**Background**

A regional fire and rescue service needs light over road accidents, flood dykes and night searches. Mobile light masts arrive late and can't be set up on soft ground. The service is tendering for a quadcopter that carries floodlights and a gimbal camera. Fire crews will set it up, not technicians.

**Goals**

- 760 mm class, measured between opposite rotor shafts, which is what the crews' training and approval cover.
- 3 kg payload, counting lamps, camera and ground-supply gear. Take-off mass is at most 9 kg.
- 30 minutes on battery with all lamps lit and no added payload.
- At least 80 W of LED light on the ground below.
- A steady picture from straight down to 10° above the horizon and 80° to each side, while the craft leans 10°.
- Unlimited hovering on the service's ground units, which give 400 V DC through a cable. The cable may snatch with 100 N.

**Constraints**

- Protection to IP45.
- Landings at 3 g and full mass, with a skid. The belly stays at least 80 mm above the ground.
- One person packs and rigs it without tools. No packed item is longer than 350 mm along any side. Whatever the crew fits must not go on the wrong way up, or where it would upset the flight.
- A fault in lamps, camera or radio must not take the flight control down, and a lost radio link must not stop the rotors.
- 100 craft a year, at a works cost of about €5,000 each with battery.
- The maker has a general machine and sheet-metal shop with printing and assembly. Suppliers of castings, mouldings, composites, extrusions, springs, coatings, electronics, motors and batteries are within reach.

**Design reasoning**

**What a night call-out asks of the airframe**

At 9 kg each rotor carries 9 × 9.81 / 4 = 22 N. For gusts and climbing I want nearly twice that, so one rotor's full thrust is set at 40 N. A 3 g landing puts 66 N on each foot. A skid adds about 0.6 of that sideways, 40 N. Four such feet slow 9 kg at 18 m/s², which loads the battery and everything else on board. The cable's 100 N pulls down at the belly.

**Rotors and voltage**

On a 760 mm diagonal, neighbouring shafts stand 537 mm apart. Two-blade folding propellers sweep 402 mm and leave 135 mm between discs. I estimate 0.44 N m at 5,500 rpm for 22 N, and 0.8 N m at 7,400 rpm for 40 N. The motor is a 4212 outrunner of 240 KV, rated 0.5 N m and 0.9 N m at peak.

Hovering at 9 kg takes 4 × 0.44 × 576 = 1.0 kW at the shafts, or about 1.24 kW from the pack. Six cells would carry that as 56 A, twelve as 28 A. Twelve cells quarter the loss in the same leads, so the pack is 44.4 V and 600 Wh, at 2.2 kg.

A blade of about 14 g, with its mass centre 85 mm out, pulls with 0.7 kN at 7,400 rpm. The propeller hub is therefore 7075 aluminium, and a link plate ties the tops of its two pivots together.

**Taking the lift past a plastic shell**

A carbon shell that carries the arms itself would be lightest, but each one takes hours of laying up and trimming. At €5,000 a craft I won't spend that. The shell is rotation-moulded polyamide, 2.5 mm thick, from one cheap mould. Polyamide creeps and swells, so it can't hold the arms true.

A metal frame inside does that. Four milled brackets stand between a 1.5 mm keel and a 2.5 mm deck. At the bracket's knee the moment is 40 × 0.306 = 12.2 N m. Over the 12 mm between the plates' middles that is 1.0 kN of push and pull, which crosses under the battery to the opposite arm. A hard landing nearly doubles it. The frame hangs from the arm sockets, 1.5 mm clear of the shell's floor. Each stub of the shell slides on its socket as it swells. The shell carries the belly gear, the electronics in its side bays, mast, hatch and one end of each lamp.

The arm tube is 18 × 1 mm aluminium, again for price. Where it leaves its spigot it sees 40 × 158 / 215 mm³ = 29 MPa at full thrust, and (66 × 80 + 40 × 230) / 215 mm³ = 67 MPa in a landing that skids along the arm. I estimate that a motor rises 3 to 3.4 mm at full thrust and that the arms first swing at 31 Hz, well below the rotors' speed.

**Arms that come off by hand and fit only one way up**

Folding arms would keep their leads whole. But each would need a hinge and a lock beside those leads, and a broken arm would become a workshop job. Plug-in arms win. A spigot enters the socket, a knurled sleeve on an M24 × 1 thread draws it home, and a keyed connector inside joins power and signal.

Two off-centre flats stop the arm turning. Their offsets differ between clockwise and anticlockwise rotors, so an arm of the wrong hand or upside down fouls by at least 0.37 mm. Two arms of the same hand may change places. A nose colour on them could then stand at the wrong end and mislead the pilot, so all motor clamps are black, and an orange patch on the shell marks the nose. The coupler's weakest section is the spigot's seal groove. A landing that skids along the arm puts at most (66 × 120 + 40 × 230) / 166 mm³ = 103 MPa on it.

**Lamps, legs and camera out of each other's way**

One large lamp under the belly would need a single bracket, but the camera and the cable's converter need that place, and the light would come from one point. Four lamps of 24 W hang under the arms instead. They lie 167 to 246 mm from the centre, mostly under the rotor discs, so the wash cools their fins. Rubber straps hold them. The price of this place is that each lamp bridges its coupler and must come off before its arm.

Legs stand under the arms, 302 mm out, and put the arms' axes 230 mm above the ground. The lowest belly part is the flat aerial, 129 mm below those axes, which leaves 101 mm.

The camera hangs at the nose on three direct-drive motors. Four dampers of 0.3 N/mm under 63 g swing at 22 Hz, a third of the slowest hovering speed. Stops stand at 95° of yaw, 50° of roll, and 120° down and 50° up in pitch. The controller keeps 5° inside them.

**Rain, current and faults**

O-rings seal sockets and couplers, a foam gasket seals the hatch, and split grommets seal the leads. The motor boxes are left open and drained. Sealing them would trap the speed controllers' heat, so those are potted and have sealed plugs. The motors are ordered with vents 0.8 mm high, because 1.4 mm would let a 1 mm wire in.

A hub board in the left bay shares out the current. Flight controller, radio and gimbal each have their own fuse and converter, and the lamps their own fuse. The ground cable's 50 V joins behind an ideal diode, so it can't charge the pack, and the pack takes over if the cable fails. After a lost link the craft holds its place, flies home and lands; on the cable it lands where it is.

Arm leads run inside the tubes. The three longer lamp leads are tied to the belly rack. The gimbal's leads pass through its hollow shafts.

**Making a hundred a year**

- Lid, side frames, battery stop, saddles and gimbal arms are sintered nylon: one to four of each per craft don't pay for moulds.
- Blades are injection-moulded. Each hand needs 400 a year, and they must match in weight.
- Aluminium plates are laser-cut, and bent parts are 5052 sheet with inner radii of 2 mm or more.
- Sockets, spigots and sleeves are turned from bar.
- Motors, speed controllers, battery, flight controller, radio and latch are bought.

**Building and servicing**

The side frames are fitted out on the bench and bonded into the shell. Keel and brackets go in through the hatch, the sockets come in through the stubs, and the deck closes the frame. Arms, belly rack and lamps are built apart and added. Propellers, battery, lid and mast come last. In service the pack lifts out by a loop after one strap and one plug. A motor plate lifts 50 mm on its slack leads before it is unplugged.

**Check against the brief**

- Class: met, 760 mm.
- Payload: to be weighed. The mass budget is 5.75 kg with lamps and camera, but the pieces add up to nearer 6.3 kg, 1.1 kg of it payload. With 3 kg aboard that is 8.2 kg, and a parachute of 0.8 kg takes it to the full 9 kg with nothing in reserve. The metal frame and the motors cause the excess, and weight has to come off them if the scales then show more than 9 kg.
- Endurance: to be tested. At 6.3 kg, 1.24 kW × (6.3/9)^1.5 plus 0.11 kW for lamps and electronics is 0.84 kW. Using 85 % of 600 Wh gives 36 minutes. A parachute of 0.8 kg makes that 7.1 kg, 0.98 kW and 31 minutes.
- Light: met by rating, 96 W from four places. The lamps dim themselves from 80 °C, so their cooling in flight is to be tested.
- Camera: travel met, steadiness to be tested. The motors' 0.02 N m looks high for their size. Half of it would still be seven times the estimated need. The front legs cross the picture about 60° to each side, inside the 80° asked for; whether the service can work with that is still to be asked.
- Ground supply: missed in a snatch, otherwise to be tested. The 1.5 kW converter covers a 9 kg hover with lamps, about 1.35 kW, and the hanging cable counts in those 9 kg. A 100 N snatch exceeds the spare lift of 160 − 88 = 72 N, so the craft sinks for a moment. An elastic leader between cable and belly must keep the pull well below 72 N, and its length has to be worked out. The snatch passes through rack and shell, whose strength under 100 N has to be worked out and tested.
- IP45: to be tested, with the fan-cooled converter. Its order names no protection yet and must ask for IP45. The motors' 0.8 mm vents keep a 1 mm wire out, but they have 43 % less opening than at 1.4 mm, so the motors' heat is to be tested as well. The open boxes hold only potted or sealed parts.
- Landing: to be tested. The leg sees 170 MPa in the skid.
- Belly clearance: met, 101 mm.
- Packing and rigging: met. The body is 295 mm long with its mast folded, and an arm is 251 × 279 mm. No tools are needed, but lamps come off first.
- Wrong fitting: met for the arms. Those that can change places turn the same way and carry no nose colour. Missed for the lamps, whose two saddles differ only in their radius: strapped on above its arm, a lamp stands in the blades' way. Saddle and arm tube must be keyed so that the strap closes only with the lamp underneath. The rubber stretches over a low key, so the key's height has to be worked out and tested. Not shown for the battery: end for end its leads don't reach the socket, but upside down only its loop is in the way, with 2 mm of soft webbing where the stops leave 0.6 mm. If a trial forces it in, the pack needs a rigid key.
- Faults: separate supplies are provided and the behaviour is to be tested. Missed when a rotor fails, which a quadcopter doesn't survive: it needs a parachute anchored to the metal frame, with its own trigger, which also stops the rotors. Its place, and its lines' way past the hatch to the frame, have to be worked out. Up to 0.8 kg is free for it; the height it needs to open is to be tested, and below that height nobody may stand under the craft.
- Cost: not costed; the sum, parachute included, has to be set against the €5,000 before release. The moulded shell, the aluminium tubes and the printed nylon parts serve it. The parachute and the extrusion die for the lamp driver's case work against it.

**Open points**

The model that follows doesn't have these yet:

- Holding up its release: parachute, lamp keys, cable leader.

design.py (build123d, millimetres) builds the pieces and their assembly, and ends with product, the parts list, where each made piece names the folder of its shop programs. Its other words: bodies: what moves as one, the first standing still; joins: how the copies of a body hold; joints: a tree, each at 0 in the pose drawn; stops: copies that meet at the end of a range; followers: pushed along until they touch; cables: drawn only; order: each copy with the way it comes from, and how far; show: about six seconds of the product at work; yearly: how many are made in a year; spec: the ratings, loads, sizes and flows of such a product; drives: what moves each axis; tools: tool points with their payload; balances: it walks, flies, swims or balances. Part 1 of 5:

FILE: design.py
"""Lighting quadcopter, 760 mm class, with four floodlights and a gimbal camera.

The nose (latch, orange patch, camera) points to -y. Heights are measured from the plane of the arms' axes.
Pieces of an arm are drawn with x outward from the craft's centre.
"""
import functools
import math

from build123d import *


# ---------------------------------------------------------------- layout
ARM_Z = 230  # arms' axes above the floor
MOTOR_X = 380
ARM_ANGLES = (-45, 45, 135, 225)  # right front, right rear, left rear, left front
ROTOR_HANDS = (-1, 1, -1, 1)  # 1 turns anticlockwise, seen from above
HUB_POSES = (22, -40, 62, -5)
BLADE_POSES = ((27, 25), (-7, 2), (-2, 0), (-42, -35))  # each blade's fold
GLUE_PLAY = 0.1  # on the diameter
LEAD_IN = 0.4
PILOT = 1.7  # for tapping screws 2.2
INSERT_D, INSERT_L = 4, 4
PIN_D, PIN_BORE, PIN_L, MAST_PIN_L = 2, 1.2, 4, 8  # spring pins that clock the round joints

# ---------------------------------------------------------------- shell
WALL = 2.5
FLOOR_Z, TOP_Z = -53.5, 29
INNER_FLOOR = FLOOR_Z + WALL
HULL = ((74, FLOOR_Z), (86, -46.2), (96, -35.4), (103, -25), (108, -13), (109, -3), (108, 6), (105, 14), (100, 21.5), (93, 26.8), (83, TOP_Z))
HULL_STRETCH = 1.12  # length over width
STUB_D, STUB_BLEND = 25, 30
STUB_END = 177  # 2.5 short of the socket's thread: 0.8 for the moulding, 1.25 for damp and 0.4 for heat
STUB_BORE, STUB_BORE_DEPTH, STUB_LEAD_IN = 22, 62, 23  # the four bores are reamed in one jig
SEAT_X, SEAT_D, SEAT_DEPTH = 68, 29, 0.8  # a seat for a mast on each side
SEAT_HOLES = [(8 * a, 8 * b) for a in (-1, 1) for b in (-1, 1)]
SEAT_BORE, SEAT_HOLE_D, DIMPLE_D, M3_HOLE = 13, 2.5, 1.4, 3.4
FRAME_X, FRAME_Y = 53.5, 39  # screws of the side frames
POST_X, POST_Y = 61, 33  # rack posts
BELLY_GROMMET, BELLY_GROMMET_D = (-61, -14), 18  # its hole passes an XT60 plug
BELLY_LEADS = {"tether+": (-3, 0.5, 3), "tether-": (1.2, 0.2, 3), "status": (-6, 3.4, 1.2), "lamp+": (-3.4, 4.8, 2), "lamp-": (-0.4, 5.6, 2), "switch": (2.4, 5.8, 1.2),
               "gimbal": (4.6, 2.8, 2.5), "control": (-6, -2.6, 1.6), "video": (-2.8, -4.6, 1.6), "aerial": (1.5, -6.4, 1.4)}  # x, y, d
MAST_GROMMET, MAST_GROMMET_D, MAST_LEAD_D = (70, 24), 10, 2.6  # its hole passes the receiver's plug
GROMMET_SLIT = 0.1
VENT, VENT_D = (0, 66), 8  # lets the barometer breathe
NOSE_PATCH, NOSE_PATCH_Z, NOSE_PATCH_CORNER = (70, 44, 0.3), -8, 8  # between the front stubs, under the latch
RUBBER_FIT = 1.07  # a grommet's size over its hole's

# ---------------------------------------------------------------- hatch
LID_W, LID_L, LID_SIDE_L, LID_FLAT = 100, 198, 185, 28
LID_CORNER, LID_BOW = 24, 60
LID_Z, LID_TOP, LID_CHAMFER, LID_WALL = 31, 50, 7, 2
OPENING_INSET, RIM_OUT_INSET, RIM_IN_INSET, RIM_TOP, LID_COVE = 4, 2.6, 5.5, 36.6, 2  # from the lid's outline
GASKET_T, GASKET_SQUEEZE = 5, 1.6  # EPDM sponge; a quarter is left after the hinge's play and the lid's bow
RIM_LIP_INSET, RIM_LIP_W, RIM_LIP_H = 3.2, 1.2, 2  # a narrow lip sinks into the gasket with 30 N all round, which bows the lid 0.25
LEDGE_Z = RIM_TOP + GASKET_T - GASKET_SQUEEZE
HINGE_Y, HINGE_Z, HINGE_R, HINGE_BORE, HINGE_SEAT, HINGE_L, HINGE_MID, HINGE_STOP = 103.5, 33.5, 4, 4.25, 4.1, 38, 18, (5, 9.5)
HATCH_OPEN = 110
LATCH_AT, LATCH_SLOPE = (0, -107, 32), 55
LATCH_T, LATCH_LEVER_W, LATCH_BAIL_W, LATCH_WIRE = 0.7, 8.6, 13, 1.4
LATCH_PIVOT_H, LATCH_EYE, LATCH_BAIL_AT = 4.4, 3, (-4, 3.2)
LATCH_REACH, LATCH_TAIL, LATCH_BASE_L, LATCH_SCREWS = 10.5, 19, 15.5, (-7.2, -12.6)
LATCH_PANEL_X, LATCH_PANEL = -7, (12, 6.2, 0.25)  # coined into the lever, between its rims
KEEPER_SCREW_X, KEEPER_W, KEEPER_T, KEEPER_CURL = 4.3, 7, 1, 2

# ---------------------------------------------------------------- centre frame: four brackets between keel and deck
KEEL_T, KEEL_BLEND, DECK_T, SUNK_HEAD = 1.5, 15, 2.5, 6.72
KEEL_GAP = 1.5  # the frame hangs from its sockets, clear of the moulding's free floor, which strays 0.8 and its wall 0.5
KEEL_Z = INNER_FLOOR + KEEL_GAP
KEEL_OUTLINE = ((30, 12), (44, 26), (44, 60), (20, 36))  # one quarter
BRACKET_W, BRACKET_FROM, BRACKET_FOOT, BRACKET_KNEE, BRACKET_WALL, BRACKET_WEB = 20, 30, 10, 74, 2.3, 4
BRACKET_CORNER, BRACKET_BLEND = 2.6, 5.5
BRACKET_FACE, BRACKET_HEAD_T, BRACKET_HEAD_H, BRACKET_HEEL = 97, 11, 24, ((77, 0), (90, 9.5))  # the heel follows the hull, measured up from the keel
BRACKET_Z = KEEL_Z + KEEL_T
DECK_Z = BRACKET_Z + BRACKET_FOOT
DECK_TOP = DECK_Z + DECK_T
STANDOFF_X, STANDOFF_D, STANDOFF_L, STANDOFF_HOLE = (35, 52), 4.2, 10, 4.3
ROOT_SCREW_Y, ROOT_SCREW_HOLE, ROOT_DOWEL_AT, ROOT_DOWEL = 7, 4.3, (5.5, 6), (2.5, 8)  # on the socket's end
ROOT_WAY, ROOT_WAY_CORNER = (14, 7), 1.6  # the signal plug goes through first; the XT30 plug, 10.2 x 5.2, then passes beside its lead
ROOT_TAP_DEPTH, ROOT_DRILL, ROOT_DOWEL_DEPTH, ROOT_DOWEL_PLAY = 11.5, (3.3, 13.5), 5, 0.03
DECK_ENDS, DECK_CORNER, DECK_WINDOW = (-92, 80), 20, ((8, 30), (33, 60), (33, 71))
TAIL_STOP_W, TAIL_STOP_H, TAIL_STOP_BEND = 28, 12, 2.5

# ---------------------------------------------------------------- battery
BATTERY_SIZE, BATTERY_Y, BATTERY_CORNER, BATTERY_EDGE, BATTERY_PLAY = (85, 164, 78), 4, 10, 2, 0.3  # 1.08 l, 555 Wh/l
BATTERY_PAD_T = 1
BATTERY_Z = DECK_TOP + BATTERY_PAD_T
BATTERY_FRONT, BATTERY_BACK, BATTERY_TOP = BATTERY_Y - BATTERY_SIZE[1] / 2, BATTERY_Y + BATTERY_SIZE[1] / 2, BATTERY_Z + BATTERY_SIZE[2]
BATTERY_LEAD = (29, 4, 5.6)  # x and z where its leads leave, and their sleeves' diameter
WEBBING_T, BATTERY_STRAP_W, BATTERY_STRAP_LAP = 1, 25, (56, 2)
LOOP_W, LOOP_END = 20, 35  # bonded this far down each end of the pack
LOOP_FOLD_Y, LOOP_FOLD_L, LOOP_FOLD_PITCH, LOOP_RAMP = 24, 8, 1.2, 12  # a flat fold on each side of the strap keeps its slack under the lid
MAIN_PLUG_SIZE, MAIN_PLUG_Y, MAIN_PIN_X = (21, 10, 14), -86.5, 5.5  # XT90
MAIN_SEAT_Z, MAIN_EAR_X, MAIN_EAR_T, MAIN_SOCKET_BELOW, MAIN_SOCKET_ABOVE = 2, 14, 2, 8, 12
STOP_W, STOP_H, STOP_T, STOP_BASE, STOP_CHEEK, STOP_SCREW = 54, 20, 2.5, (12, 3), 6, (22.5, -85.5)

# ---------------------------------------------------------------- side bays
FRAME_T, FRAME_BOSS, FRAME_BACK, FRAME_SCREW_DEPTH = 3, 9, 88, 7.5
FRAME_BED_T = 2  # filled epoxy between frame and roof, which takes up the moulding's inside height
FRAME_TOP, FRAME_TOE = TOP_Z - WALL - FRAME_BED_T, 58.5  # the toe stays 1.5 clear of the arm bracket
FRAME_RIB = ((FRAME_X, FRAME_TOP), (72, FRAME_TOP), (FRAME_BACK, 17.5), (FRAME_BACK, -28.5), (67, -46.5), (FRAME_TOE, -46.5), (FRAME_TOE, -35), (56, -25), (56, 11), (FRAME_X, 16))
FRAME_WINDOW = ((61.5, 19.5), (72, 19.5), (80.5, 15), (80.5, -26.5), (69, -35), (61.5, -30))
SHELF_X, SHELF_W, SHELF_T, SHELF_BAR, SHELF_BAR_X, SHELF_RUNG = 76, 40, 2, (4, 5), 7.5, 6
PAD_T, PAD_SIZE = 2, (24, 40)
AUTOPILOT_SIZE, AUTOPILOT_Z = (36, 44, 15), 0
TRAY_SIZE, TRAY_DAMPER = (40, 44), (15.5, 17)  # four dampers of 0.3 N/mm under 47 g swing at 25 Hz, and pass a sixth of the rotors' shake at 65 Hz
RADIO_SIZE, RADIO_Z = (32, 52, 15), -30
RADIO_PAD_SIZE, RADIO_PAD_T, RADIO_PAD_SQUEEZE, RADIO_RAIL = (11, 44), 5, 1.5, (4, 6)  # the foam takes up the floor's wall, and steadies the radio
RADIO_SCREW_Y, RADIO_TAP_DEPTH, RADIO_SCREW_SEAT = 9, 6, (6, 2)
STEM_X, STEM_SIZE, STEM_CORNER, STEM_PLAY = 65, (8, 30), 3, 0.5  # the radio's sink reaches up to it through the floor
RADIO_LAND, RADIO_SEALANT = 2, 0.5  # the sink bears on a land round the window; outside that the sealant has room to shear
RADIO_SINK_X, RADIO_SINK_BASE, RADIO_FINS, RADIO_FIN_T, RADIO_FIN_H, RADIO_FIN_PITCH = (56.5, 89), 2.5, 11, 1.3, 12, 4.5
SIGNAL_PLUG, SIGNAL_PLUG_IN = (8, 4, 7), 4  # JST GH
AUTOPILOT_PORTS = {"arm 1": (-17, 10.5), "gimbal": (-8.5, 10.5), "receiver": (0, 10.5), "tether": (8.5, 10.5), "arm 2": (17, 10.5),
                   "arm 4": (-17, 4.5), "lamps": (-8.5, 4.5), "radio": (0, 4.5), "supply": (8.5, 4.5), "arm 3": (17, 4.5)}  # y, z
RADIO_PORTS, AERIAL_PORT, AERIAL_PLUG_D = {"video": (-12, 9), "autopilot": (0, 9), "supply": (12, 9)}, (-20, 9), 4  # the aerial's plug is an MMCX
HUB_SIZE, HUB_T, HUB_X, HUB_Z = (76, 56), 1.6, -82, -5  # it stands in the left bay and faces the battery; its x is the craft's y
HUB_SCREW, HUB_SCREW_HOLE = (34, 22), 2.7
XT30, XT60 = ((10.2, 5.2, 11), 5, 1.8), ((15.6, 8.2, 15), 7.2, 4.5)  # body, pitch, hole
PLUG_GRIP, PLUG_IN = 8, 6
HUB_ARM_SOCKETS, HUB_TETHER_SOCKET = ((11.5, 23.5, 0), (24, 23.5, 0), (33.5, 9, 90), (-33.5, 4, 90)), (-19, -2, 180)  # x, y, heading
HUB_BATTERY_PADS = ((-15.5, 22.3), (-25.5, 22.3))
HUB_PORTS = {"autopilot": (0, 24), "radio": (26, 14), "gimbal": (26, 3), "lamps": (-24, -20.5)}

# ---------------------------------------------------------------- antenna mast
MAST_PLATE_T, MAST_RING_T = 2, 3
MAST_PIVOT_Z, MAST_FOLD = 40, 90  # it stands upright against its stop, so that the compass keeps its calibration
MAST_FOOT, MAST_KNUCKLE_W, MAST_KNUCKLE_R, MAST_KNUCKLE_L, MAST_FOOT_SCREW = 13, 7, 4.8, 22, 4
MAST_WASHER, MAST_SPRING, MAST_SPRING_H = (7, 3.2), (8, 3.2, 0.4), 0.45  # two disc springs, each 0.6 high when free, squeeze the clevis
MAST_D, MAST_FROM, MAST_TO = 5, 10, 68  # along the mast from its pivot
PUCK_SEAT_D, PUCK_SEAT_L, PUCK_Z = 20, 11, 71
PUCK_D, PUCK_H = 50, 11
PUCK_SEAM, PUCK_LIGHT_X, PUCK_LIGHT = (2.6, 0.4), -12, (5.5, 2, 1.3)  # the seam of its case, and the window of its status light
MAST_PINS, PUCK_HOLES = (16, 64), ((0, 4.1), (-6.5, 2.5))  # pins along the mast, and pegs in the receiver's holes (y and d), set the compass's heading
PUCK_PEG_H, PUCK_PEG_PLAY = 1.5, 0.3  # the play takes up the scatter of the printed pegs' distance, and the glue fills it

# ---------------------------------------------------------------- arm
TUBE_D, TUBE_WALL, TUBE_FROM, TUBE_TO = 18, 1, 195, 341
TUBE_LEAD_IN, TUBE_LEAD_ANGLE = 1.2, 20  # a cone on each end, up which the sleeve's O-ring rides to its squeeze of 0.3 (ISO 3601-2)
SOCKET_FROM, SOCKET_FLOOR, SOCKET_STEP, SOCKET_MOUTH, SOCKET_BORE, SOCKET_WAY = BRACKET_FACE, 107, 160, 192, 17, 16
SOCKET_D, SOCKET_LAND_D, SOCKET_LAND, SOCKET_SHOULDER = 21, 21.7, 158, 179.5  # the stub is guided on the land, and slides on it as the polyamide swells
STUB_SEAL_X, STUB_SEAL, STUB_GROOVE = 171, (19, 2), (19, 2.65)  # O-ring, squeezed 25 %
COUPLER_THREAD, COUPLER_PITCH = 24, 1  # M24 x 1
SPIGOT_FROM, SPIGOT_TO, SPIGOT_FLANGE, SPIGOT_BORE, SPIGOT_PLAY = 168, 222, 22, 12, 0.06
SEAL_X, SEAL_BORE, SEAL_CORD, SEAL_GROOVE_D, SEAL_GROOVE_W = 182, 14.5, 1.5, 14.6, 2
TONGUE_FROM, TONGUE_PLAY = 186, 0.06  # the flats that keep the arm from turning
TONGUE_FLATS = {1: (-9, 10.2), -1: (-9.8, 9.4)}  # by the rotor's hand: no arm enters a socket of the other hand, or upside down
RECEPTACLE_PIN_X, SPIGOT_PIN_X, PLUG_KEY = 163.5, 197.5, (3, 2)
DRAG_X, DRAG_GROOVE_D = 200, 20.4  # an O-ring in the sleeve keeps it from shaking loose
SLEEVE_D, SLEEVE_FROM, SLEEVE_TO, SLEEVE_RELIEF = 27, SOCKET_SHOULDER, 205, 2.5
KNURL_RIBS, KNURL_DEPTH, KNURL_LAND = 53, 0.2, 1
LEG_X, LEG_D, LEG_WALL = 302, 8, 1.5
TEE_D, TEE_L, TEE_W, TEE_BOTTOM, TEE_SCREW_Z, TEE_TOP = 22, 21, 14, -31, (-17.5, -26), 11.5
TEE_WAIST, TEE_WAIST_R = 8, 4  # its ends are cut back in a vee on both sides
TEE_RIDGE = 6
FERRULE_D, FERRULE_TOP, FERRULE_BOTTOM, LEG_TOP, LEG_PIN_Z = 10, -TUBE_D / 2, -49, -32, -41
POST_D, POST_L, POST_HOLE = 4.5, 18, 4.6  # tapped spacers, through the arm tube and in the motor mount
FOOT_H, FOOT_D, FOOT_SOLE, FOOT_GRIP = 25, 14.5, 6, 0.6

# ---------------------------------------------------------------- motor mount
CLAMP_FROM, CLAMP_NECK, CLAMP_TO, CLAMP_D, CLAMP_WAY = 313, 338, 349, 21, 14
CLAMP_EAR_X, CLAMP_EAR_Y, CLAMP_EAR_R, CLAMP_EAR_H, CLAMP_RAIL_Y, CLAMP_SPOT, CLAMP_HOLE = (318, 329.5), 11.2, 2.8, 10, 11.5, 4.2, 2.2
CLAMP_SLIT, CLAMP_SLIT_TO, CLAMP_SAW, CLAMP_BLEND, CLAMP_BORE = 1, 335, 63, 3.5, TUBE_D + 0.1
CHEVRON_X, CHEVRON_Y, CHEVRON_SWEEP, CHEVRON_W, CLAMP_PIN_X = (324, 329.3, 334.6), 4.6, 2.8, 1.5, 317.5
BOX_W, BOX_H, BOX_PLATE_T, BOX_WALL_T = 40, POST_L, 1.5, 1
BOX_SCREW_X, BOX_SCREW_Y, BOX_TAP_DEPTH = (345, 402), 16.5, 6
BOX_CORNER_TURN, BOX_FLAT = 45, 2  # the wall round the nose
BOX_SLOT_X, BOX_SLOT_Z, BOX_SLOT_W = (354, 394), 3, 1.4
BOX_TAB_X, BOX_TAB_W, BOX_TAB_H = 364, 6, BOX_H + 2 * BOX_PLATE_T - 0.4
BOX_HOLE, BOX_SHAFT_HOLE = (353, 8), 8
BOX_LEAD_HOLE, LEAD_BUSH_BORE = (370.5, -9.5, 10), 5.5  # it passes the phase plug
BOX_DRAINS, BOX_DRAIN_D = ((352.5, -15), (352.5, 0), (352.5, 15), (406, -9), (406, 9)), 4  # under the plate's hole and in each corner
WAY_LEADS = ((-3, -3, 3), (3, -3, 3), (0, 1.5, 1.6))  # y, z and d of plus, minus and signal in the bush that shuts the clamp's way
ESC_SIZE, ESC_X, ESC_LEAD_Z = (34, 24, 7), 378, (-5, -5, -3.5)  # those three leads are potted into it
PHASE_AT, PHASE_SOCKET, PHASE_NOSE, PHASE_BOOT = (373, 7, 3), (10, 12), (7, 7), (9, 10)  # the mouth of its sealed socket; d and length of socket and plug
PHASE_LEAD_D, PHASE_SPREAD, PHASE_LOOP_X, PHASE_LOOP_Z = 2.2, 1.3, 408, 0.5  # a loop in the box's nose lets the motor plate lift 50

# ---------------------------------------------------------------- motor 4212 and propeller
MOTOR_Z = BOX_H / 2 + BOX_PLATE_T
MOTOR_D, MOTOR_H, MOTOR_BASE_D, MOTOR_BASE_T, MOTOR_SEAT_D = 49, 23, 47, 2.5, 18
MOTOR_SKIRT, MOTOR_RIM, MOTOR_VENT_Z, MOTOR_VENT_H, MOTOR_VENTS = 3, 18.5, 16.8, 0.8, 6  # the vents keep a 1 mm wire out
MOTOR_BOLT_R, MOTOR_BOSS_D, MOTOR_SHAFT, MOTOR_PILOT, MOTOR_TOWER, MOTOR_LEAD_HOLE = 12.5, 4.6, 5, 4, 16, 7
MOTOR_BEARING, MOTOR_BEARING_Z = (13, 4), (2.5, 12)  # 695
STATOR_D, STATOR_H, STATOR_Z, STATOR_SLOTS, MAGNETS, MAGNET_T, COIL_HEAD = 42, 12, 4, 24, 28, 1.8, 1.2
PIVOT_X, PIVOT_D, HUB_BOLT_X, HUB_END_R, HUB_WAIST_R = 18, 5, 6, 7.5, 14
PROP_HUB_FLOOR, PROP_HUB_POCKET, PROP_HUB_SEAT, PROP_HUB_HOLE, LINK_T, LINK_HOLE = 3, 8.3, 3.5, (3.2, 5.7), 2, 4.6
WASHER_D, WASHER_T, ROOT_T, ROOT_POINT = 14, 0.5, 4.5, 17
WAVE_BORE, WAVE_T, WAVE_H, WAVE_PILOT = 8.2, 0.15, 0.6, (8, 0.35)  # a wave washer, 1.08 high when free, keeps the blade where it is folded
PROP_HUB_H = PROP_HUB_FLOOR + WAVE_H + ROOT_T + 2 * WASHER_T
CONE_D, CONE_TOP_D, CONE_H, CONE_LAND, CONE_BORE, CONE_SEAT = 12, 7.5, 2.5, 0.6, 3.2, (5.8, 1.2)
BLADE_LAND = 0.8  # thickness at both edges
BLADE_FOLD = (-90, 90)
# span from the pivot, leading edge (across, up), trailing edge (across, up), thickness
BLADE = ((2, 6, 0, -6, 0, 3), (6, 6.8, 0.1, -7.4, -0.1, 3.4), (10, 7.5, 0.9, -10, -1, 3.6), (15, 8.4, 2.4, -13.8, -3.2, 3.6), (20, 9.4, 4.1, -18, -5.5, 3.6),
         (25, 10.1, 5.2, -21.7, -7, 3.6), (30, 10.6, 5.7, -22.6, -7.2, 3.6), (37, 11.1, 5.9, -22.1, -6.6, 3.5), (47, 11.5, 5.9, -21, -5.4, 3.3), (60, 11.8, 5.8, -19.6, -4, 3),
         (80, 11.4, 5.4, -17.2, -2.3, 2.7), (100, 10.8, 5, -14.9, -1.1, 2.4), (120, 9.9, 4.6, -12.6, -0.2, 2.1), (140, 8.7, 4.2, -10.5, 0.3, 1.9), (155, 7.7, 3.8, -9.1, 0.5, 1.7),
         (168, 6.9, 3.6, -8.2, 0.6, 1.6), (176, 6.3, 3.5, -7.8, 0.8, 1.5), (180, 5.7, 3.7, -7.9, 1.6, 1.4), (183, 4.2, 4.3, -8.5, 3.4, 1.3))

# ---------------------------------------------------------------- floodlights
LAMP_X, LAMP_L, LAMP_W = 206, 79, 36
SINK_Z, SINK_BASE, FIN_H, FIN_T, FIN_PITCH, FINS = -39.5, 2.5, 12, 0.6, 2, 35
LAMP_CASE_H, LAMP_POCKET, LAMP_CORNER = 4.8, (66, 24, 0.8), 3.5  # the pocket's floor presses the board on the pad
LAMP_CHANNEL = (11, 3.2)  # clears the board's plug, tracks and small parts; the lamp's socket is potted in its mouth
LAMP_SCREW, LAMP_SCREW_HOLE, LAMP_TAP_DEPTH = (37, 13), 2.4, 5
LAMP_MID_SCREWS = ((5, 15), (-5, -15))  # they keep the sink from bowing, so that the pad stays squeezed by 12 % or more all round
LED_BOARD_SIZE, LED_PLUG_X = (65, 23, LAMP_POCKET[2]), -28.5
THERMAL_PAD_T, THERMAL_PAD_SQUEEZE = 0.5, 0.1  # its rim is the gasket of the case
LENS_X, REFLECTOR_NECK, REFLECTOR_NECK_L, REFLECTOR_D, REFLECTOR_H, REFLECTOR_WALL, GLASS_D, GLASS_T = 17, 18, 1.6, 33, 12, 1, 31, 1.5
GUARD_T, GUARD_BAR, GUARD_SCREW_Z, LAMP_LEAD_D = 0.8, 2.4, -27, 2.5
GUARD_TIE_D, LAMP_SOCKET_L, LAMP_PLUG, LAMP_BOOT = 3.5, 5.5, (7, 2, 4.5), (8, 4.4, 5)
SADDLE_X, SADDLE_L, SADDLE_POST, SADDLE_TOP, SADDLE_BOTTOM = LAMP_SCREW[0], 15, 4.8, -5, -23
SADDLE_TAB_T, SADDLE_TAB_W, SADDLE_TAB_REACH = 3.2, 8, 36
STRAP_W, STRAP_T, STRAP_ANGLES, STRAP_END, STRAP_TAIL = 14, 2, (30, 165), 24, 42
STRAP_WINDOW, STRAP_PITCH, STRAP_HOOK, STRAP_SCREW = (6, 4), 8, 16, (4, 17)

# ---------------------------------------------------------------- belly
RACK_POST, RACK_T = 5, 2
RACK_Z = FLOOR_Z - RACK_POST - RACK_T
RACK_OUTLINE = ((26, -103), (26, -68), (64, -68), (100, -30), (100, 66), (80, 86))  # the right half
RACK_WINDOWS = ((-62, 20), (72, 40))  # x and width, for the leads and for the radio's sink
RACK_WINDOW_L = 52
PAYLOAD_HOLES, PAYLOAD_HOLE_D = (78, 42), 4.5  # M4, for further payload
LEAD_TIES, TIE_SPAN, TIE_BAND = ((88, -34, -35), (70, 70, 45), (-92, 65, 60)), 2.6, (2.5, 1)  # x, y and heading of the ties on the long lamp leads
CONVERTER_SIZE, CONVERTER_FINS, CONVERTER_SCREW = (110, 112, 34), 8, (42, 44)
EYE_THREAD, EYE_COLLAR, EYE_RING, EYE_BORE = (5, 8), (12, 4), 21, 12  # the tether's strain relief hooks on under the centre of gravity
CHEEK_W, CHEEK_T, CHEEK_BOTTOM, CHEEK_FOOT, CHEEK_BEND = 78, 1.5, -123, 14, 2
CHEEK_TOP, CHEEK_SCREW_D, CHEEK_SCREW_Y = RACK_Z - 1, 2.8, 9
CHEEK_SCREWS = [(x, z) for x in (-34, 34) for z in (-67, -88)]
AERIAL_SIZE, AERIAL_X, AERIAL_SCREW_X, AERIAL_GROOVE = (100, 17, 6), -24, 18, (-5, 1.5, 1.2)
AERIAL_Y = -CONVERTER_SIZE[1] / 2 + 7
DRIVER_SIZE, DRIVER_AT, DRIVER_WALL, DRIVER_CORNER, DRIVER_END_T = (42, 36, 27), (-92, 15), 2, 6, 2
DRIVER_GROOVES, DRIVER_GROOVE, DRIVER_PITCH, DRIVER_RIBS = 9, (1.3, 2.5), 2.6, (-4, -0.5, 3, 6.5, 10)
DRIVER_RIB, DRIVER_BOOT = (1.5, 0.7), (7, 4.5, 9)  # the boot's tip, and its length

# ---------------------------------------------------------------- gimbal
YAW_Y, CAMERA_Y, CAMERA_Z = -96, -101, -102.5
DAMPER_D, DAMPER_H, DAMPERS = 9, 7, [(x, y) for x in (-17.5, 17.5) for y in (-98.5, -80.5)]
DAMPER_NECK, DAMPER_LIP, DAMPER_BORE, DAMPER_WALL = 4.5, (6.1, 1.2), 2.9, 0.6  # four of 0.3 N/mm under 63 g swing at 22 Hz, a third of the rotors' lowest speed
GIMBAL_BOX, GIMBAL_BOX_Y, GIMBAL_PLATE_T = (44, 37, 7.5), -90, 1
GIMBAL_BOX_FLOOR, GIMBAL_SCREW_X, GIMBAL_BOARD, GIMBAL_BOARD_Y = 1.2, 18, (26, 10, 4), -79
GIMBAL_COVER_X, GIMBAL_COVER = 8, (6, 4, 0.5)  # a sunk panel in its front
GIMBAL_STOP_SCREW = 2.5  # two in the rack, whose tips limit the dampers' travel
GIMBAL_TOP = RACK_Z - DAMPER_H - GIMBAL_PLATE_T
GM_D, GM_H, GM_BASE, GM_BORE, GM_BASE_SCREW, GM_BELL_SCREW = 20, 8, 2.4, 2.4, 6.5, 5  # gimbal motor
YOKE_T, YOKE_W, ROLL_Y, PITCH_X = 2.4, 11, -74, 16.6
CAMERA_D, CAMERA_W, CAMERA_WALL, CAMERA_RAIL, HOOD_D, HOOD_L, WINDOW_D = 24, 38, 1.2, 7, 16, 15, 12
YAW_STOP, ROLL_STOP, PITCH_STOPS = 95, 50, (-120, 50)  # the controller keeps 5 degrees inside them
YAW_ARM_W, YAW_PEG, YAW_PEG_AT, GM_PLAY = 13, 3, 15, 0.5
PITCH_LUG, PITCH_LUG_AT, PITCH_LUG_L = 20, -55, 2.5  # degrees wide, and from the lens

UP = (Align.CENTER, Align.CENTER, Align.MIN)
DOWN = (Align.CENTER, Align.CENTER, Align.MAX)
SIDES = (-1, 1)


# ================================================================ helpers
def sin(a):
    return math.sin(math.radians(a))


def cos(a):
    return math.cos(math.radians(a))


def four(x, y):
    return [(a * x, b * y) for a in SIDES for b in SIDES]


def level(z):
    return Plane.XY.offset(z)


def half_section(*points):
    """The section of a round piece about z, from (radius, z)."""
    with BuildSketch(Plane.XZ) as section:
        Polygon(*points, align=None)
    return section.sketch


def turned(*points):
    with BuildPart() as piece:
        revolve(half_section(*points), Axis.Z)
    return piece.part


def ring(outer, inner, height, z=0):
    return turned((inner / 2, z), (outer / 2, z), (outer / 2, z + height), (inner / 2, z + height))


def pin_hole(z, through=True):
    """A spring pin's hole along y, through a round piece or only its upper wall."""
    with BuildPart() as hole:
        with BuildSketch(Plane.XZ), Locations((0, z)):
            Circle(PIN_D / 2)
        extrude(amount=-TUBE_D, both=through)
    return hole.part


# ================================================================ standard parts
SOCKET_HEADS = {1.6: (3, 1.5), 2: (3.8, 1.5), 2.5: (4.5, 2), 3: (5.5, 2.5), 4: (7, 3)}  # ISO 4762: head, key
BUTTON_HEADS = {2.5: (4.7, 1.4, 1.5), 3: (5.7, 1.65, 2)}  # ISO 7380: head, height, key
LOCK_NUTS = {3: (5.5, 4), 4: (7, 5)}  # ISO 10511: across flats, height


def make_socket_screw(d, length):
    head, key = SOCKET_HEADS[d]
    with BuildPart() as screw:
        Cylinder(head / 2, d, align=UP)
        chamfer(screw.edges().sort_by(Axis.Z)[-1], d / 10)
        Cylinder(d / 2, length, align=DOWN)
        with BuildSketch(level(d)):
            RegularPolygon(key / 2, 6, major_radius=False)
        extrude(amount=-0.55 * d, mode=Mode.SUBTRACT)
    return screw.part


def make_button_screw(d, length):
    head, height, key = BUTTON_HEADS[d]
    with BuildPart() as screw:
        with BuildSketch(Plane.XZ):
            with BuildLine():
                Polyline((0.65 * key, height), (0, height), (0, -length), (d / 2, -length), (d / 2, 0), (head / 2, 0), (head / 2, 0.2))
                RadiusArc((head / 2, 0.2), (0.65 * key, height), -d)
            make_face()
        revolve(axis=Axis.Z)
        with BuildSketch(level(height)):
            RegularPolygon(key / 2, 6, major_radius=False)
        extrude(amount=-0.6 * height, mode=Mode.SUBTRACT)
    return screw.part


def make_sunk_screw(length):
    with BuildPart() as screw:  # ISO 10642 M3
        revolve(half_section((0, -length), (1.5, -length), (1.5, 1.5 - SUNK_HEAD / 2), (SUNK_HEAD / 2, 0), (0, 0)), Axis.Z)
        with BuildSketch():
            RegularPolygon(1, 6, major_radius=False)
        extrude(amount=-1.1, mode=Mode.SUBTRACT)
    return screw.part


def make_tapping_screw(length):
    with BuildPart() as screw:
        revolve(half_section((0, -length), (0.2, -length), (1.1, 1.8 - length), (1.1, 0), (2.1, 0), (2.1, 1), (1.4, 1.8), (0, 1.8)), Axis.Z)
        with Locations((0, 0, 1.8)):
            Box(2.2, 0.5, 1, align=DOWN, mode=Mode.SUBTRACT)
            Box(0.5, 2.2, 1, align=DOWN, mode=Mode.SUBTRACT)
    return screw.part


def make_lock_nut(d):
    flats, height = LOCK_NUTS[d]
    with BuildPart() as nut:
        with BuildSketch():
            RegularPolygon(flats / 2, 6, major_radius=False)
        extrude(amount=2 * height / 3)
        Cylinder(flats / 2 - 0.05, height, align=UP)
        Hole(d / 2)
    return nut.part


def make_rack_post():
    with BuildPart() as post:
        with BuildSketch():
            RegularPolygon(2.75, 6, major_radius=False)
        extrude(amount=-RACK_POST)
        Cylinder(1.5, 6, align=UP)
        with Locations((0, 0, -RACK_POST)):
            Cylinder(1.5, RACK_POST - 1.5, align=UP, mode=Mode.SUBTRACT)
    return post.part


def make_pin(d, length, bore=0):
    """A dowel, or with a bore a spring pin; it stands on z = 0."""
    r, c = d / 2, d / 10
    return turned((bore / 2, 0), (r - c, 0), (r, c), (r, length - c), (r - c, length), (bore / 2, length))


def make_eye_bolt():
    (d, length), (collar, high), wire = EYE_THREAD, EYE_COLLAR, (EYE_RING - EYE_BORE) / 2
    with BuildPart() as bolt:
        revolve(half_section((0, -length), (d / 2, -length), (d / 2, 0), (collar / 2, 0), (collar / 2, high / 2), (wire / 4, high), (0, high)), Axis.Z)
        with Locations(Location((0, 0, EYE_RING / 2 + 0.5), (90, 0, 0))):
            Torus((EYE_RING - wire) / 2, wire / 2)
    return bolt.part


def make_grommet(hole, leads):
    """Slit from each bore to the rim, so that it goes on leads that have their plugs."""
    lip, r = 1.2, hole * RUBBER_FIT / 2
    with BuildPart() as grommet:
        revolve(half_section((0, -lip), (r + 1.5, -lip), (r + 1.5, 0), (r, 0), (r, WALL), (r + 1.5, WALL), (r + 1.5, WALL + lip), (0, WALL + lip)), Axis.Z)
        for x, y, d in leads:
            with Locations(Location((x, y), math.degrees(math.atan2(y, x)))):
                Hole(d / 2)
                Box(hole, GROMMET_SLIT, hole, align=(Align.MIN, Align.CENTER, Align.CENTER), mode=Mode.SUBTRACT)
    return grommet.part


def make_vent():
    with BuildPart() as vent:
        add(make_grommet(VENT_D, []))
        with Locations(level(WALL + 1.2)):  # down to the membrane
            Hole(VENT_D / 2 - 1.5, WALL + 1.4)
    return vent.part


def make_bush(hole, length, leads):
    """Slit from each bore to the rim; it is pushed into its hole along z, up to its flange."""
    r = hole * RUBBER_FIT / 2
    with BuildPart() as bush:
        revolve(half_section((0, -1), (r + 1, -1), (r + 1, 0), (r, 0), (r, length), (0, length)), Axis.Z)
        for x, y, d in leads:
            with Locations(Location((x, y), math.degrees(math.atan2(y, x)))):
                Hole(d / 2)
                Box(hole, GROMMET_SLIT, 2 * hole, align=(Align.MIN, Align.CENTER, Align.CENTER), mode=Mode.SUBTRACT)
    return bush.part


def make_cable_tie():
    """Through two holes of the rack plate and over a lead that runs along x."""
    (wide, thick), high = TIE_BAND, RACK_T + LAMP_LEAD_D
    with BuildPart() as tie:
        with BuildSketch(Plane.YZ), Locations((0, high / 2)):
            RectangleRounded(2 * TIE_SPAN + thick, high + 2 * thick, thick)
            Rectangle(2 * TIE_SPAN - thick, high, mode=Mode.SUBTRACT)
        extrude(amount=wide / 2, both=True)
        Box(4.5, 4.2, 3.5, align=DOWN)
    return tie.part


def make_wave_washer():
    rise = (WAVE_H - WAVE_T) / 2
    rims = [Edge.make_spline([(d / 2 * cos(a), d / 2 * sin(a), rise + rise * cos(3 * a)) for a in range(0, 360, 10)], periodic=True) for d in (WAVE_BORE, WASHER_D)]
    with BuildPart() as washer:
        extrude(Face.make_surface_from_curves(*rims), WAVE_T, dir=(0, 0, 1))
    return washer.part


def make_disc_spring():
    outer, bore, thick = MAST_SPRING
    return turned((outer / 2, 0), (outer / 2, thick), (bore / 2, MAST_SPRING_H), (bore / 2, MAST_SPRING_H - thick))


def make_seal(bore, cord=SEAL_CORD):
    with BuildPart() as seal:
        Torus((bore + cord) / 2, cord / 2)
    return seal.part


# ================================================================ shell and hatch
@functools.cache
def hull(inset=0):
    """The oval body without its stubs, so far under the skin."""
    skin = Edge.make_spline([(r, 0, z) for r, z in HULL], [(1, 0, 0), (-1, 0, 0)], scale=False)
    line = [((skin @ t).X - inset * (skin % t).Z, (skin @ t).Z + inset * (skin % t).X) for t in (k / 20 for k in range(21))]
    flank = Face.revolve(Edge.make_spline([(r, 0, z) for r, z in line], [(1, 0, 0), (-1, 0, 0)], scale=False), 360, Axis.Z)
    flank = flank.transform_geometry(Matrix([[1, 0, 0, 0], [0, HULL_STRETCH, 0, 0], [0, 0, 1, 0], [0, 0, 0, 1]]))
    floor_and_roof = [Face(Wire([rim])) for rim in flank.edges() if rim.is_closed]
    return Solid(Shell([flank, *floor_and_roof])).fix()


@functools.cache
def shell_body(inset=0):
    """The body with its four flared stubs, as it leaves the mould."""
    root = HULL[0][0]
    with BuildPart() as body:
        add(hull(inset))
        with PolarLocations((root + STUB_END - inset) / 2, 4, ARM_ANGLES[0]):
            Cylinder(STUB_D / 2 - inset, STUB_END - inset - root, rotation=(0, 90, 0))
        roots = [e for e in body.edges().filter_by(GeomType.BSPLINE) if abs((e @ 0.5).Z) < STUB_D and abs(abs((e @ 0.5).X) - abs((e @ 0.5).Y)) < STUB_D]
        fillet(roots, STUB_BLEND + inset)
    return body.part


def hatch_outline(inset=0):
    half = [(LID_FLAT / 2, -LID_L / 2), (LID_W / 2, -LID_SIDE_L / 2), (LID_W / 2, LID_SIDE_L / 2), (LID_FLAT / 2, LID_L / 2)]
    with BuildSketch() as outline:
        Polygon(*half, *[(-x, -y) for x, y in half], align=None)
        fillet([v for v in outline.vertices() if abs(v.X) > LID_FLAT], LID_CORNER)
        fillet([v for v in outline.vertices() if abs(abs(v.X) - LID_FLAT / 2) < 0.01], LID_BOW)
        if inset:
            offset(amount=-inset)
    return outline.sketch


def hatch_slab(inset, z0, z1):
    with BuildPart() as slab:
        with BuildSketch(level(z0)):
            add(hatch_outline(inset))
        extrude(amount=z1 - z0)
    return slab.part


LATCH = Plane(LATCH_AT, x_dir=(0, cos(LATCH_SLOPE), sin(LATCH_SLOPE)), z_dir=(0, -sin(LATCH_SLOPE), cos(LATCH_SLOPE)))
KEEPER = Plane((0, (LID_CHAMFER - LID_L) / 2, LID_TOP - LID_CHAMFER / 2), x_dir=(1, 0, 0), z_dir=(0, -1, 1))
LATCH_HOLE_DEPTH = 9.5


def stem_outline(grow=0):
    """The stem of the radio's sink; grown, its window in the floor and its land."""
    with BuildSketch() as outline, Locations((STEM_X, 0)):
        RectangleRounded(STEM_SIZE[0] + 2 * grow, STEM_SIZE[1] + 2 * grow, STEM_CORNER + grow)
    return outline.sketch


def make_shell():
    """It is carried by its four stub bores alone, so that it swells and shrinks freely about the centre frame."""
    with BuildPart() as shell:
        add(shell_body())
        add(shell_body(WALL), mode=Mode.SUBTRACT)
        add(hatch_slab(OPENING_INSET, TOP_Z - 2 * WALL, TOP_Z + 1), mode=Mode.SUBTRACT)
        with PolarLocations(STUB_END, 4, ARM_ANGLES[0]), Locations(Plane.YZ):
            CounterSinkHole(STUB_BORE / 2, STUB_LEAD_IN / 2, STUB_BORE_DEPTH, 90)
        with Locations(level(TOP_Z)):
            with Locations((-SEAT_X, 0), (SEAT_X, 0)):
                Hole(SEAT_D / 2, SEAT_DEPTH)
            with Locations(*[(x - SEAT_X, y, -SEAT_DEPTH) for x, y in [(0, 0), *SEAT_HOLES]]):  # drill marks in the spare seat
                Cone(0, DIMPLE_D / 2, DIMPLE_D / 2, align=DOWN, mode=Mode.SUBTRACT)
            with Locations(*[(SEAT_X + x, y) for x, y in SEAT_HOLES]):
                Hole(SEAT_HOLE_D / 2, 2 * WALL)
            with Locations((SEAT_X, 0)):
                Hole(SEAT_BORE / 2, 2 * WALL)
            with Locations(MAST_GROMMET):
                Hole(MAST_GROMMET_D / 2, 2 * WALL)
            with Locations(*four(FRAME_X, FRAME_Y)):
                Hole(M3_HOLE / 2, 2 * WALL)
        with Locations(level(FLOOR_Z + WALL)):
            with Locations(*four(POST_X, POST_Y)):
                Hole(M3_HOLE / 2, WALL)
            with Locations(BELLY_GROMMET):
                Hole(BELLY_GROMMET_D / 2, WALL)
            with Locations(VENT):
                Hole(VENT_D / 2, WALL)
        extrude(level(FLOOR_Z) * stem_outline(STEM_PLAY), 2 * WALL, mode=Mode.SUBTRACT)
        with Locations(LATCH), Locations(*[(x, 0) for x in LATCH_SCREWS]):
            Cylinder(PILOT / 2, LATCH_HOLE_DEPTH, align=DOWN, mode=Mode.SUBTRACT)
    return shell.part


def make_nose_patch():
    """It marks the nose on the shell, because arms can change places."""
    wide, high, thick = NOSE_PATCH
    with BuildPart() as patch:
        with BuildSketch(Plane.XZ), Locations((0, NOSE_PATCH_Z)):
            RectangleRounded(wide, high, NOSE_PATCH_CORNER)
        extrude(amount=STUB_END)
        add(hull(-GLUE_PLAY / 2 - thick), mode=Mode.INTERSECT)
        add(hull(-GLUE_PLAY / 2), mode=Mode.SUBTRACT)
    return patch.part


def make_hatch_rim():
    """The coaming that the lid shuts over, with the hinge's middle knuckle and stop."""
    gap, shoulder = HINGE_Y - LID_L / 2, RIM_TOP - RIM_LIP_H
    stop = [(HINGE_Y - gap * cos(HATCH_OPEN) + t * sin(HATCH_OPEN), HINGE_Z + gap * sin(HATCH_OPEN) + t * cos(HATCH_OPEN)) for t in HINGE_STOP]
    with BuildPart() as rim:
        with BuildSketch(Plane.YZ):
            back = LID_L / 2 - RIM_OUT_INSET - 1
            Polygon((back, TOP_Z - 12), (stop[1][0], TOP_Z - 12), stop[1], stop[0], (HINGE_Y, HINGE_Z), (HINGE_Y - 1, LID_Z - 0.4), (back, LID_Z - 0.4), align=None)
            with Locations((HINGE_Y, HINGE_Z)):
                Circle(HINGE_R)
                Circle(HINGE_BORE / 2, mode=Mode.SUBTRACT)
        extrude(amount=HINGE_MID / 2, both=True)
        add(hatch_slab(RIM_OUT_INSET, TOP_Z - WALL, shoulder))
        add(hull(-GLUE_PLAY / 2), mode=Mode.SUBTRACT)
        add(hatch_slab(OPENING_INSET + 0.2, TOP_Z - WALL, shoulder))
        add(hatch_slab(RIM_IN_INSET, TOP_Z - WALL, shoulder), mode=Mode.SUBTRACT)
        add(hatch_slab(RIM_LIP_INSET, shoulder, RIM_TOP))
        add(hatch_slab(RIM_LIP_INSET + RIM_LIP_W, shoulder, RIM_TOP), mode=Mode.SUBTRACT)
    return rim.part


def make_hatch_gasket():
    """It lies in the lid, whose wall keeps it from rolling."""
    with BuildPart() as gasket:
        add(hatch_slab(LID_WALL + GLUE_PLAY / 2, 0, GASKET_T))
        add(hatch_slab(RIM_IN_INSET, 0, GASKET_T), mode=Mode.SUBTRACT)
    return gasket.part


def make_lid():
    with BuildPart() as lid:
        add(hatch_slab(0, LID_Z, LID_TOP))
        chamfer(lid.edges().group_by(Axis.Z)[-1], LID_CHAMFER)
        add(hatch_slab(LID_WALL, LID_Z, LEDGE_Z), mode=Mode.SUBTRACT)
        add(hatch_slab(RIM_IN_INSET, LEDGE_Z, LID_TOP - LID_WALL), mode=Mode.SUBTRACT)
        chamfer([e for e in lid.edges() if abs((e @ 0.5).Z - LID_TOP + LID_WALL) < 0.01], LID_COVE)
        with Locations((0, RIM_IN_INSET - LID_L / 2 + 2, LEDGE_Z)):  # pad behind the keeper
            Box(16, 5, LID_TOP - LID_WALL - LEDGE_Z, align=UP)
        with BuildSketch(Plane.YZ.offset(HINGE_MID / 2 + 0.3), Plane.YZ.offset(-HINGE_L / 2)):  # knuckles
            with Locations((HINGE_Y, HINGE_Z)):
                Circle(HINGE_R)
            Polygon((LID_L / 2 - 1.5, LID_Z), (HINGE_Y, LID_Z), (HINGE_Y + HINGE_R * cos(40), HINGE_Z + HINGE_R * sin(40)), (LID_L / 2 - 1.5, LID_TOP - LID_CHAMFER + 1), align=None)
            with Locations((HINGE_Y, HINGE_Z)):
                Circle(HINGE_SEAT / 2, mode=Mode.SUBTRACT)
        extrude(amount=(HINGE_L - HINGE_MID) / 2 - 0.3)
        with Locations(KEEPER), Locations((-KEEPER_SCREW_X, 0), (KEEPER_SCREW_X, 0)):
            Hole(PILOT / 2, 6.6)
    return lid.part

def make_latch_pad():
    with BuildPart() as pad:
        with BuildSketch(LATCH):
            with Locations(((LATCH_EYE - LATCH_BASE_L - 1) / 2, 0)):
                RectangleRounded(LATCH_BASE_L + LATCH_EYE + 1, LATCH_LEVER_W + 1, 3)
            with Locations(*[(x, 0) for x in LATCH_SCREWS]):
                Circle(PILOT / 2, mode=Mode.SUBTRACT)
        extrude(amount=-7)
        add(hull(-GLUE_PLAY / 2), mode=Mode.SUBTRACT)
    return pad.part


def make_latch_backing():
    """Takes the latch's screws inside the shell, and shuts their holes."""
    with BuildPart() as backing:
        with BuildSketch(LATCH), Locations((sum(LATCH_SCREWS) / 2, 0)):
            SlotCenterToCenter(LATCH_SCREWS[0] - LATCH_SCREWS[1], 7)
        extrude(amount=-LATCH_HOLE_DEPTH - 1.5)
        add(hull(WALL + GLUE_PLAY / 2), mode=Mode.INTERSECT)
        with Locations(LATCH), Locations(*[(x, 0) for x in LATCH_SCREWS]):
            Cylinder(PILOT / 2, LATCH_HOLE_DEPTH, align=DOWN, mode=Mode.SUBTRACT)
    return backing.part


def make_latch_base():
    wide, ear = LATCH_LEVER_W - 2 * LATCH_T - 0.3, LATCH_EYE - LATCH_T - 0.3
    with BuildPart() as base:
        with BuildSketch(Plane.XZ):
            with Locations((0, LATCH_PIVOT_H)):
                Circle(ear)
            Rectangle(2 * ear, LATCH_PIVOT_H, align=(Align.CENTER, Align.MIN))
        extrude(amount=wide / 2, both=True)
        Box(3 * ear, wide - 2 * LATCH_T, 20, mode=Mode.SUBTRACT)
        with Locations(((ear - LATCH_BASE_L) / 2, 0, 0)):
            Box(LATCH_BASE_L + ear, wide, LATCH_T, align=UP)
        fillet(base.edges().filter_by(Axis.Z).group_by(Axis.X)[0], wide / 3)
        with Locations(*[(x, 0, LATCH_T) for x in LATCH_SCREWS]):
            Hole(1.2)
        with Locations((0, 0, LATCH_PIVOT_H)):
            Cylinder(0.8, LATCH_LEVER_W + 0.8, rotation=(90, 0, 0))  # the rivet
    return base.part


def make_latch_lever():
    top = LATCH_PIVOT_H + LATCH_EYE
    with BuildPart() as lever:
        with BuildSketch(Plane.XZ):
            with Locations((0, LATCH_PIVOT_H)):
                Circle(LATCH_EYE)
            with Locations(LATCH_BAIL_AT):
                Circle(LATCH_WIRE / 2 + 1)
            with Locations((-0.75 * LATCH_TAIL, top - 1.5)):
                Circle(1.5)
            make_hull()
        extrude(amount=LATCH_LEVER_W / 2, both=True)
        with Locations((0, 0, top - LATCH_T)):
            Box(60, LATCH_LEVER_W - 2 * LATCH_T, 20, align=DOWN, mode=Mode.SUBTRACT)
        with Locations((10, 0, top)):
            Box(20, LATCH_LEVER_W - 2 * LATCH_T, 4, mode=Mode.SUBTRACT)
        with Locations((LATCH_PANEL_X, 0, top)):
            Box(*LATCH_PANEL, align=DOWN, mode=Mode.SUBTRACT)
        with BuildSketch(Plane.XZ):  # finger tab
            Polygon((-0.7 * LATCH_TAIL, top - LATCH_T), (-0.7 * LATCH_TAIL, top), (-0.86 * LATCH_TAIL, top), (-LATCH_TAIL, top + 1), (-LATCH_TAIL, top + 1 - LATCH_T), (-0.86 * LATCH_TAIL, top - LATCH_T), align=None)
        extrude(amount=LATCH_LEVER_W / 2, both=True)
        with BuildSketch():
            RectangleRounded(2 * LATCH_TAIL, LATCH_LEVER_W, 2)
        extrude(amount=2 * top, mode=Mode.INTERSECT)
        with BuildSketch(Plane.XZ):
            with Locations((0, LATCH_PIVOT_H)):
                Circle(0.85)
            with Locations(LATCH_BAIL_AT):
                Circle(LATCH_WIRE / 2 + 0.05)
        extrude(amount=LATCH_LEVER_W, both=True, mode=Mode.SUBTRACT)
    return lever.part


def make_latch_bail():
    (x, z), y, stub = LATCH_BAIL_AT, (LATCH_BAIL_W - LATCH_WIRE) / 2, LATCH_LEVER_W / 2 - LATCH_T
    with BuildPart() as bail:
        with BuildLine(level(z)):
            FilletPolyline((x, -stub), (x, -y), (LATCH_REACH, -y), (LATCH_REACH, y), (x, y), (x, stub), radius=LATCH_WIRE)
        with BuildSketch(Plane((x, -stub, z), z_dir=(0, -1, 0))):
            Circle(LATCH_WIRE / 2)
        sweep()
    return bail.part


def make_keeper():
    """Lies on the lid's chamfer and curls over the bail, which can't leave it while the lever is shut."""
    bail = KEEPER.to_local_coords(LATCH.from_local_coords((LATCH_REACH, 0, LATCH_BAIL_AT[1])))
    high = KEEPER_T + KEEPER_CURL
    centre = bail.Y + math.sqrt((KEEPER_CURL - LATCH_WIRE / 2) ** 2 - (high - bail.Z) ** 2)
    with BuildPart() as keeper:
        with BuildSketch():
            SlotOverall(2 * KEEPER_SCREW_X + KEEPER_W, KEEPER_W)
            Rectangle(KEEPER_W, -centre, align=(Align.CENTER, Align.MAX))
            with Locations((-KEEPER_SCREW_X, 0), (KEEPER_SCREW_X, 0)):
                Circle(1.2, mode=Mode.SUBTRACT)
        extrude(amount=KEEPER_T)
        with BuildSketch(Plane.XZ.offset(-centre)):
            Rectangle(KEEPER_W, KEEPER_T, align=(Align.CENTER, Align.MIN))
        revolve(axis=Axis((0, centre, high), (-1, 0, 0)), revolution_arc=150)
    return keeper.part


# ================================================================ centre frame
STANDOFFS = [(x * cos(a), x * sin(a)) for a in ARM_ANGLES for x in STANDOFF_X]
ROOT_SCREWS = [(0, s * ROOT_SCREW_Y) for s in SIDES]
ROOT_DOWELS = [(s * ROOT_DOWEL_AT[0], ROOT_DOWEL_AT[1]) for s in SIDES]


def keel_outline():
    half = [*[(x, -y) for x, y in KEEL_OUTLINE[::-1]], *KEEL_OUTLINE]
    with BuildSketch() as outline:
        Polygon(*half, *[(-x, -y) for x, y in half], align=None)
        fillet([v for v in outline.vertices() if abs(v.X) < KEEL_OUTLINE[1][0] - 1], KEEL_BLEND)
        fillet([v for v in outline.vertices() if abs(v.X) > KEEL_OUTLINE[1][0] - 1], 1.5)
    return outline.sketch


def make_keel():
    with BuildPart() as keel:
        extrude(keel_outline(), KEEL_T)
        with Locations(*STANDOFFS):
            Hole(STANDOFF_D / 2)
    return keel.part


def bracket_section():
    """In x and z: a foot that lies between keel and deck, a knee, and the head that takes the socket. Its windows are the pockets on both sides of the web."""
    (heel, _), (toe, rise), w = *BRACKET_HEEL, BRACKET_WALL
    back, top, chin = BRACKET_FACE - BRACKET_HEAD_T, BRACKET_HEAD_H / 2, -BRACKET_HEAD_H / 2
    with BuildSketch() as knee:
        Polygon((BRACKET_KNEE, BRACKET_Z), (heel, BRACKET_Z), (toe, BRACKET_Z + rise), (BRACKET_FACE, DECK_Z + rise), (BRACKET_FACE, chin), (back, chin), (BRACKET_KNEE, DECK_Z), align=None)
    with BuildSketch() as window:
        add(knee.sketch)
        offset(amount=-w, kind=Kind.INTERSECTION)
        with Locations((BRACKET_KNEE, DECK_Z + w)):  # the knee stays solid where it bends
            Rectangle(BRACKET_FACE, BRACKET_FOOT * 2, align=(Align.MIN, Align.MAX), mode=Mode.SUBTRACT)
        fillet(window.vertices(), BRACKET_CORNER)
    with BuildSketch() as section:
        add(knee.sketch)
        Polygon((BRACKET_FROM, BRACKET_Z), (BRACKET_KNEE, BRACKET_Z), (BRACKET_KNEE, DECK_Z), (BRACKET_FROM, DECK_Z), align=None)
        Polygon((back, chin), (BRACKET_FACE, chin), (BRACKET_FACE, top), (back, top), align=None)
        fillet([section.vertices().sort_by_distance(corner)[0] for corner in ((BRACKET_KNEE, DECK_Z), (back, chin))], BRACKET_BLEND)
        add(window.sketch, mode=Mode.SUBTRACT)
        for start, end in ((STANDOFF_X[0] + STANDOFF_D, STANDOFF_X[1] - STANDOFF_D), (STANDOFF_X[1] + STANDOFF_D, BRACKET_KNEE - w)):
            with Locations(((start + end) / 2, BRACKET_Z + BRACKET_FOOT / 2)):
                SlotOverall(end - start, BRACKET_FOOT - 2 * w, mode=Mode.SUBTRACT)
    return section.sketch


def root_way():
    with BuildSketch() as way:
        RectangleRounded(*ROOT_WAY, ROOT_WAY_CORNER)
    return way.sketch


def make_arm_bracket():
    """It takes the arm's moment from the socket down to keel and deck, which lead it across under the battery.

    A motor rises 3 to 3.4 mm under 40 N, and the arms' first mode lies at 31 Hz, in any weather.
    """
    face = Plane.YZ.offset(BRACKET_FACE)
    with BuildPart() as bracket:
        with BuildSketch(Plane.XZ):
            add(bracket_section())
        extrude(amount=BRACKET_W / 2, both=True)
        with BuildSketch(Plane.XZ):
            add(Face(bracket_section().face().outer_wire()))
        extrude(amount=BRACKET_WEB / 2, both=True)
        with Locations(*[(x, 0, DECK_Z) for x in STANDOFF_X]):
            Hole(STANDOFF_HOLE / 2, BRACKET_FOOT)
        with Locations(face):
            with Locations(*ROOT_SCREWS):
                Hole(ROOT_SCREW_HOLE / 2, BRACKET_HEAD_T)
            with Locations(*ROOT_DOWELS):
                Hole((ROOT_DOWEL[0] + ROOT_DOWEL_PLAY) / 2, BRACKET_HEAD_T)
        with BuildSketch(face):
            add(root_way())
        extrude(amount=-BRACKET_HEAD_T, mode=Mode.SUBTRACT)
    return bracket.part


TAIL_STOP_Y = BATTERY_BACK + BATTERY_PLAY
STOP_SCREWS = [(s * STOP_SCREW[0], STOP_SCREW[1]) for s in SIDES]


def deck_outline(tail):
    """The deck with the tab of its tail stop, which reaches to y = tail."""
    with BuildSketch() as outline:
        with Locations((0, sum(DECK_ENDS) / 2)):
            RectangleRounded(BATTERY_SIZE[0], DECK_ENDS[1] - DECK_ENDS[0], DECK_CORNER)
        Rectangle(TAIL_STOP_W, tail, align=(Align.CENTER, Align.MIN))
        for s in SIDES:
            with BuildSketch(mode=Mode.SUBTRACT) as window:
                Polygon(*[(s * x, s * y) for x, y in DECK_WINDOW], *[(-s * x, s * y) for x, y in DECK_WINDOW[::-1]], align=None)
                fillet(window.vertices(), 6)
    return outline.sketch


def make_deck():
    """Its tail is bent up to stop the battery."""
    r, start = TAIL_STOP_BEND, TAIL_STOP_Y - TAIL_STOP_BEND
    with BuildPart() as deck:
        extrude(deck_outline(start), DECK_T)
        with BuildSketch(Plane.YZ):
            Polygon((start, 0), (TAIL_STOP_Y + DECK_T, 0), (TAIL_STOP_Y + DECK_T, TAIL_STOP_H), (TAIL_STOP_Y, TAIL_STOP_H), (TAIL_STOP_Y, DECK_T + r), (start, DECK_T + r), align=None)
            with Locations((start, DECK_T + r)):
                Circle(r, mode=Mode.SUBTRACT)
            with BuildSketch(mode=Mode.INTERSECT), Locations((start, DECK_T + r)):
                Circle(r + DECK_T)
                Rectangle(2 * (r + DECK_T), TAIL_STOP_H, align=(Align.CENTER, Align.MIN))
        extrude(amount=TAIL_STOP_W / 2, both=True)
        with Locations(level(DECK_T)):
            with Locations(*STANDOFFS):
                CounterSinkHole(M3_HOLE / 2, SUNK_HEAD / 2, counter_sink_angle=90)
            with Locations(*STOP_SCREWS):
                Hole(1.5)
    return deck.part


# ================================================================ battery
def make_battery_pad():
    with BuildPart() as pad:
        with BuildSketch():
            RectangleRounded(BATTERY_SIZE[0] - 2 * BATTERY_EDGE, BATTERY_SIZE[1] - 2 * BATTERY_CORNER, BATTERY_CORNER)
            with GridLocations(1, 96, 1, 2):
                RectangleRounded(44, 30, 5, mode=Mode.SUBTRACT)
        extrude(amount=BATTERY_PAD_T)
    return pad.part


def make_battery():
    x, z, d = BATTERY_LEAD
    with BuildPart() as battery:
        with BuildSketch():
            RectangleRounded(*BATTERY_SIZE[:2], BATTERY_CORNER)
        extrude(amount=BATTERY_SIZE[2])
        fillet(battery.edges().group_by(Axis.Z)[0] + battery.edges().group_by(Axis.Z)[-1], BATTERY_EDGE)
        with Locations(*[(s * x, 0.5 - (BATTERY_SIZE[1] + d) / 2, z - BATTERY_Z) for s in SIDES]):  # sleeves of the leads
            Cylinder(d / 2, 2 * d, align=DOWN)
    return battery.part
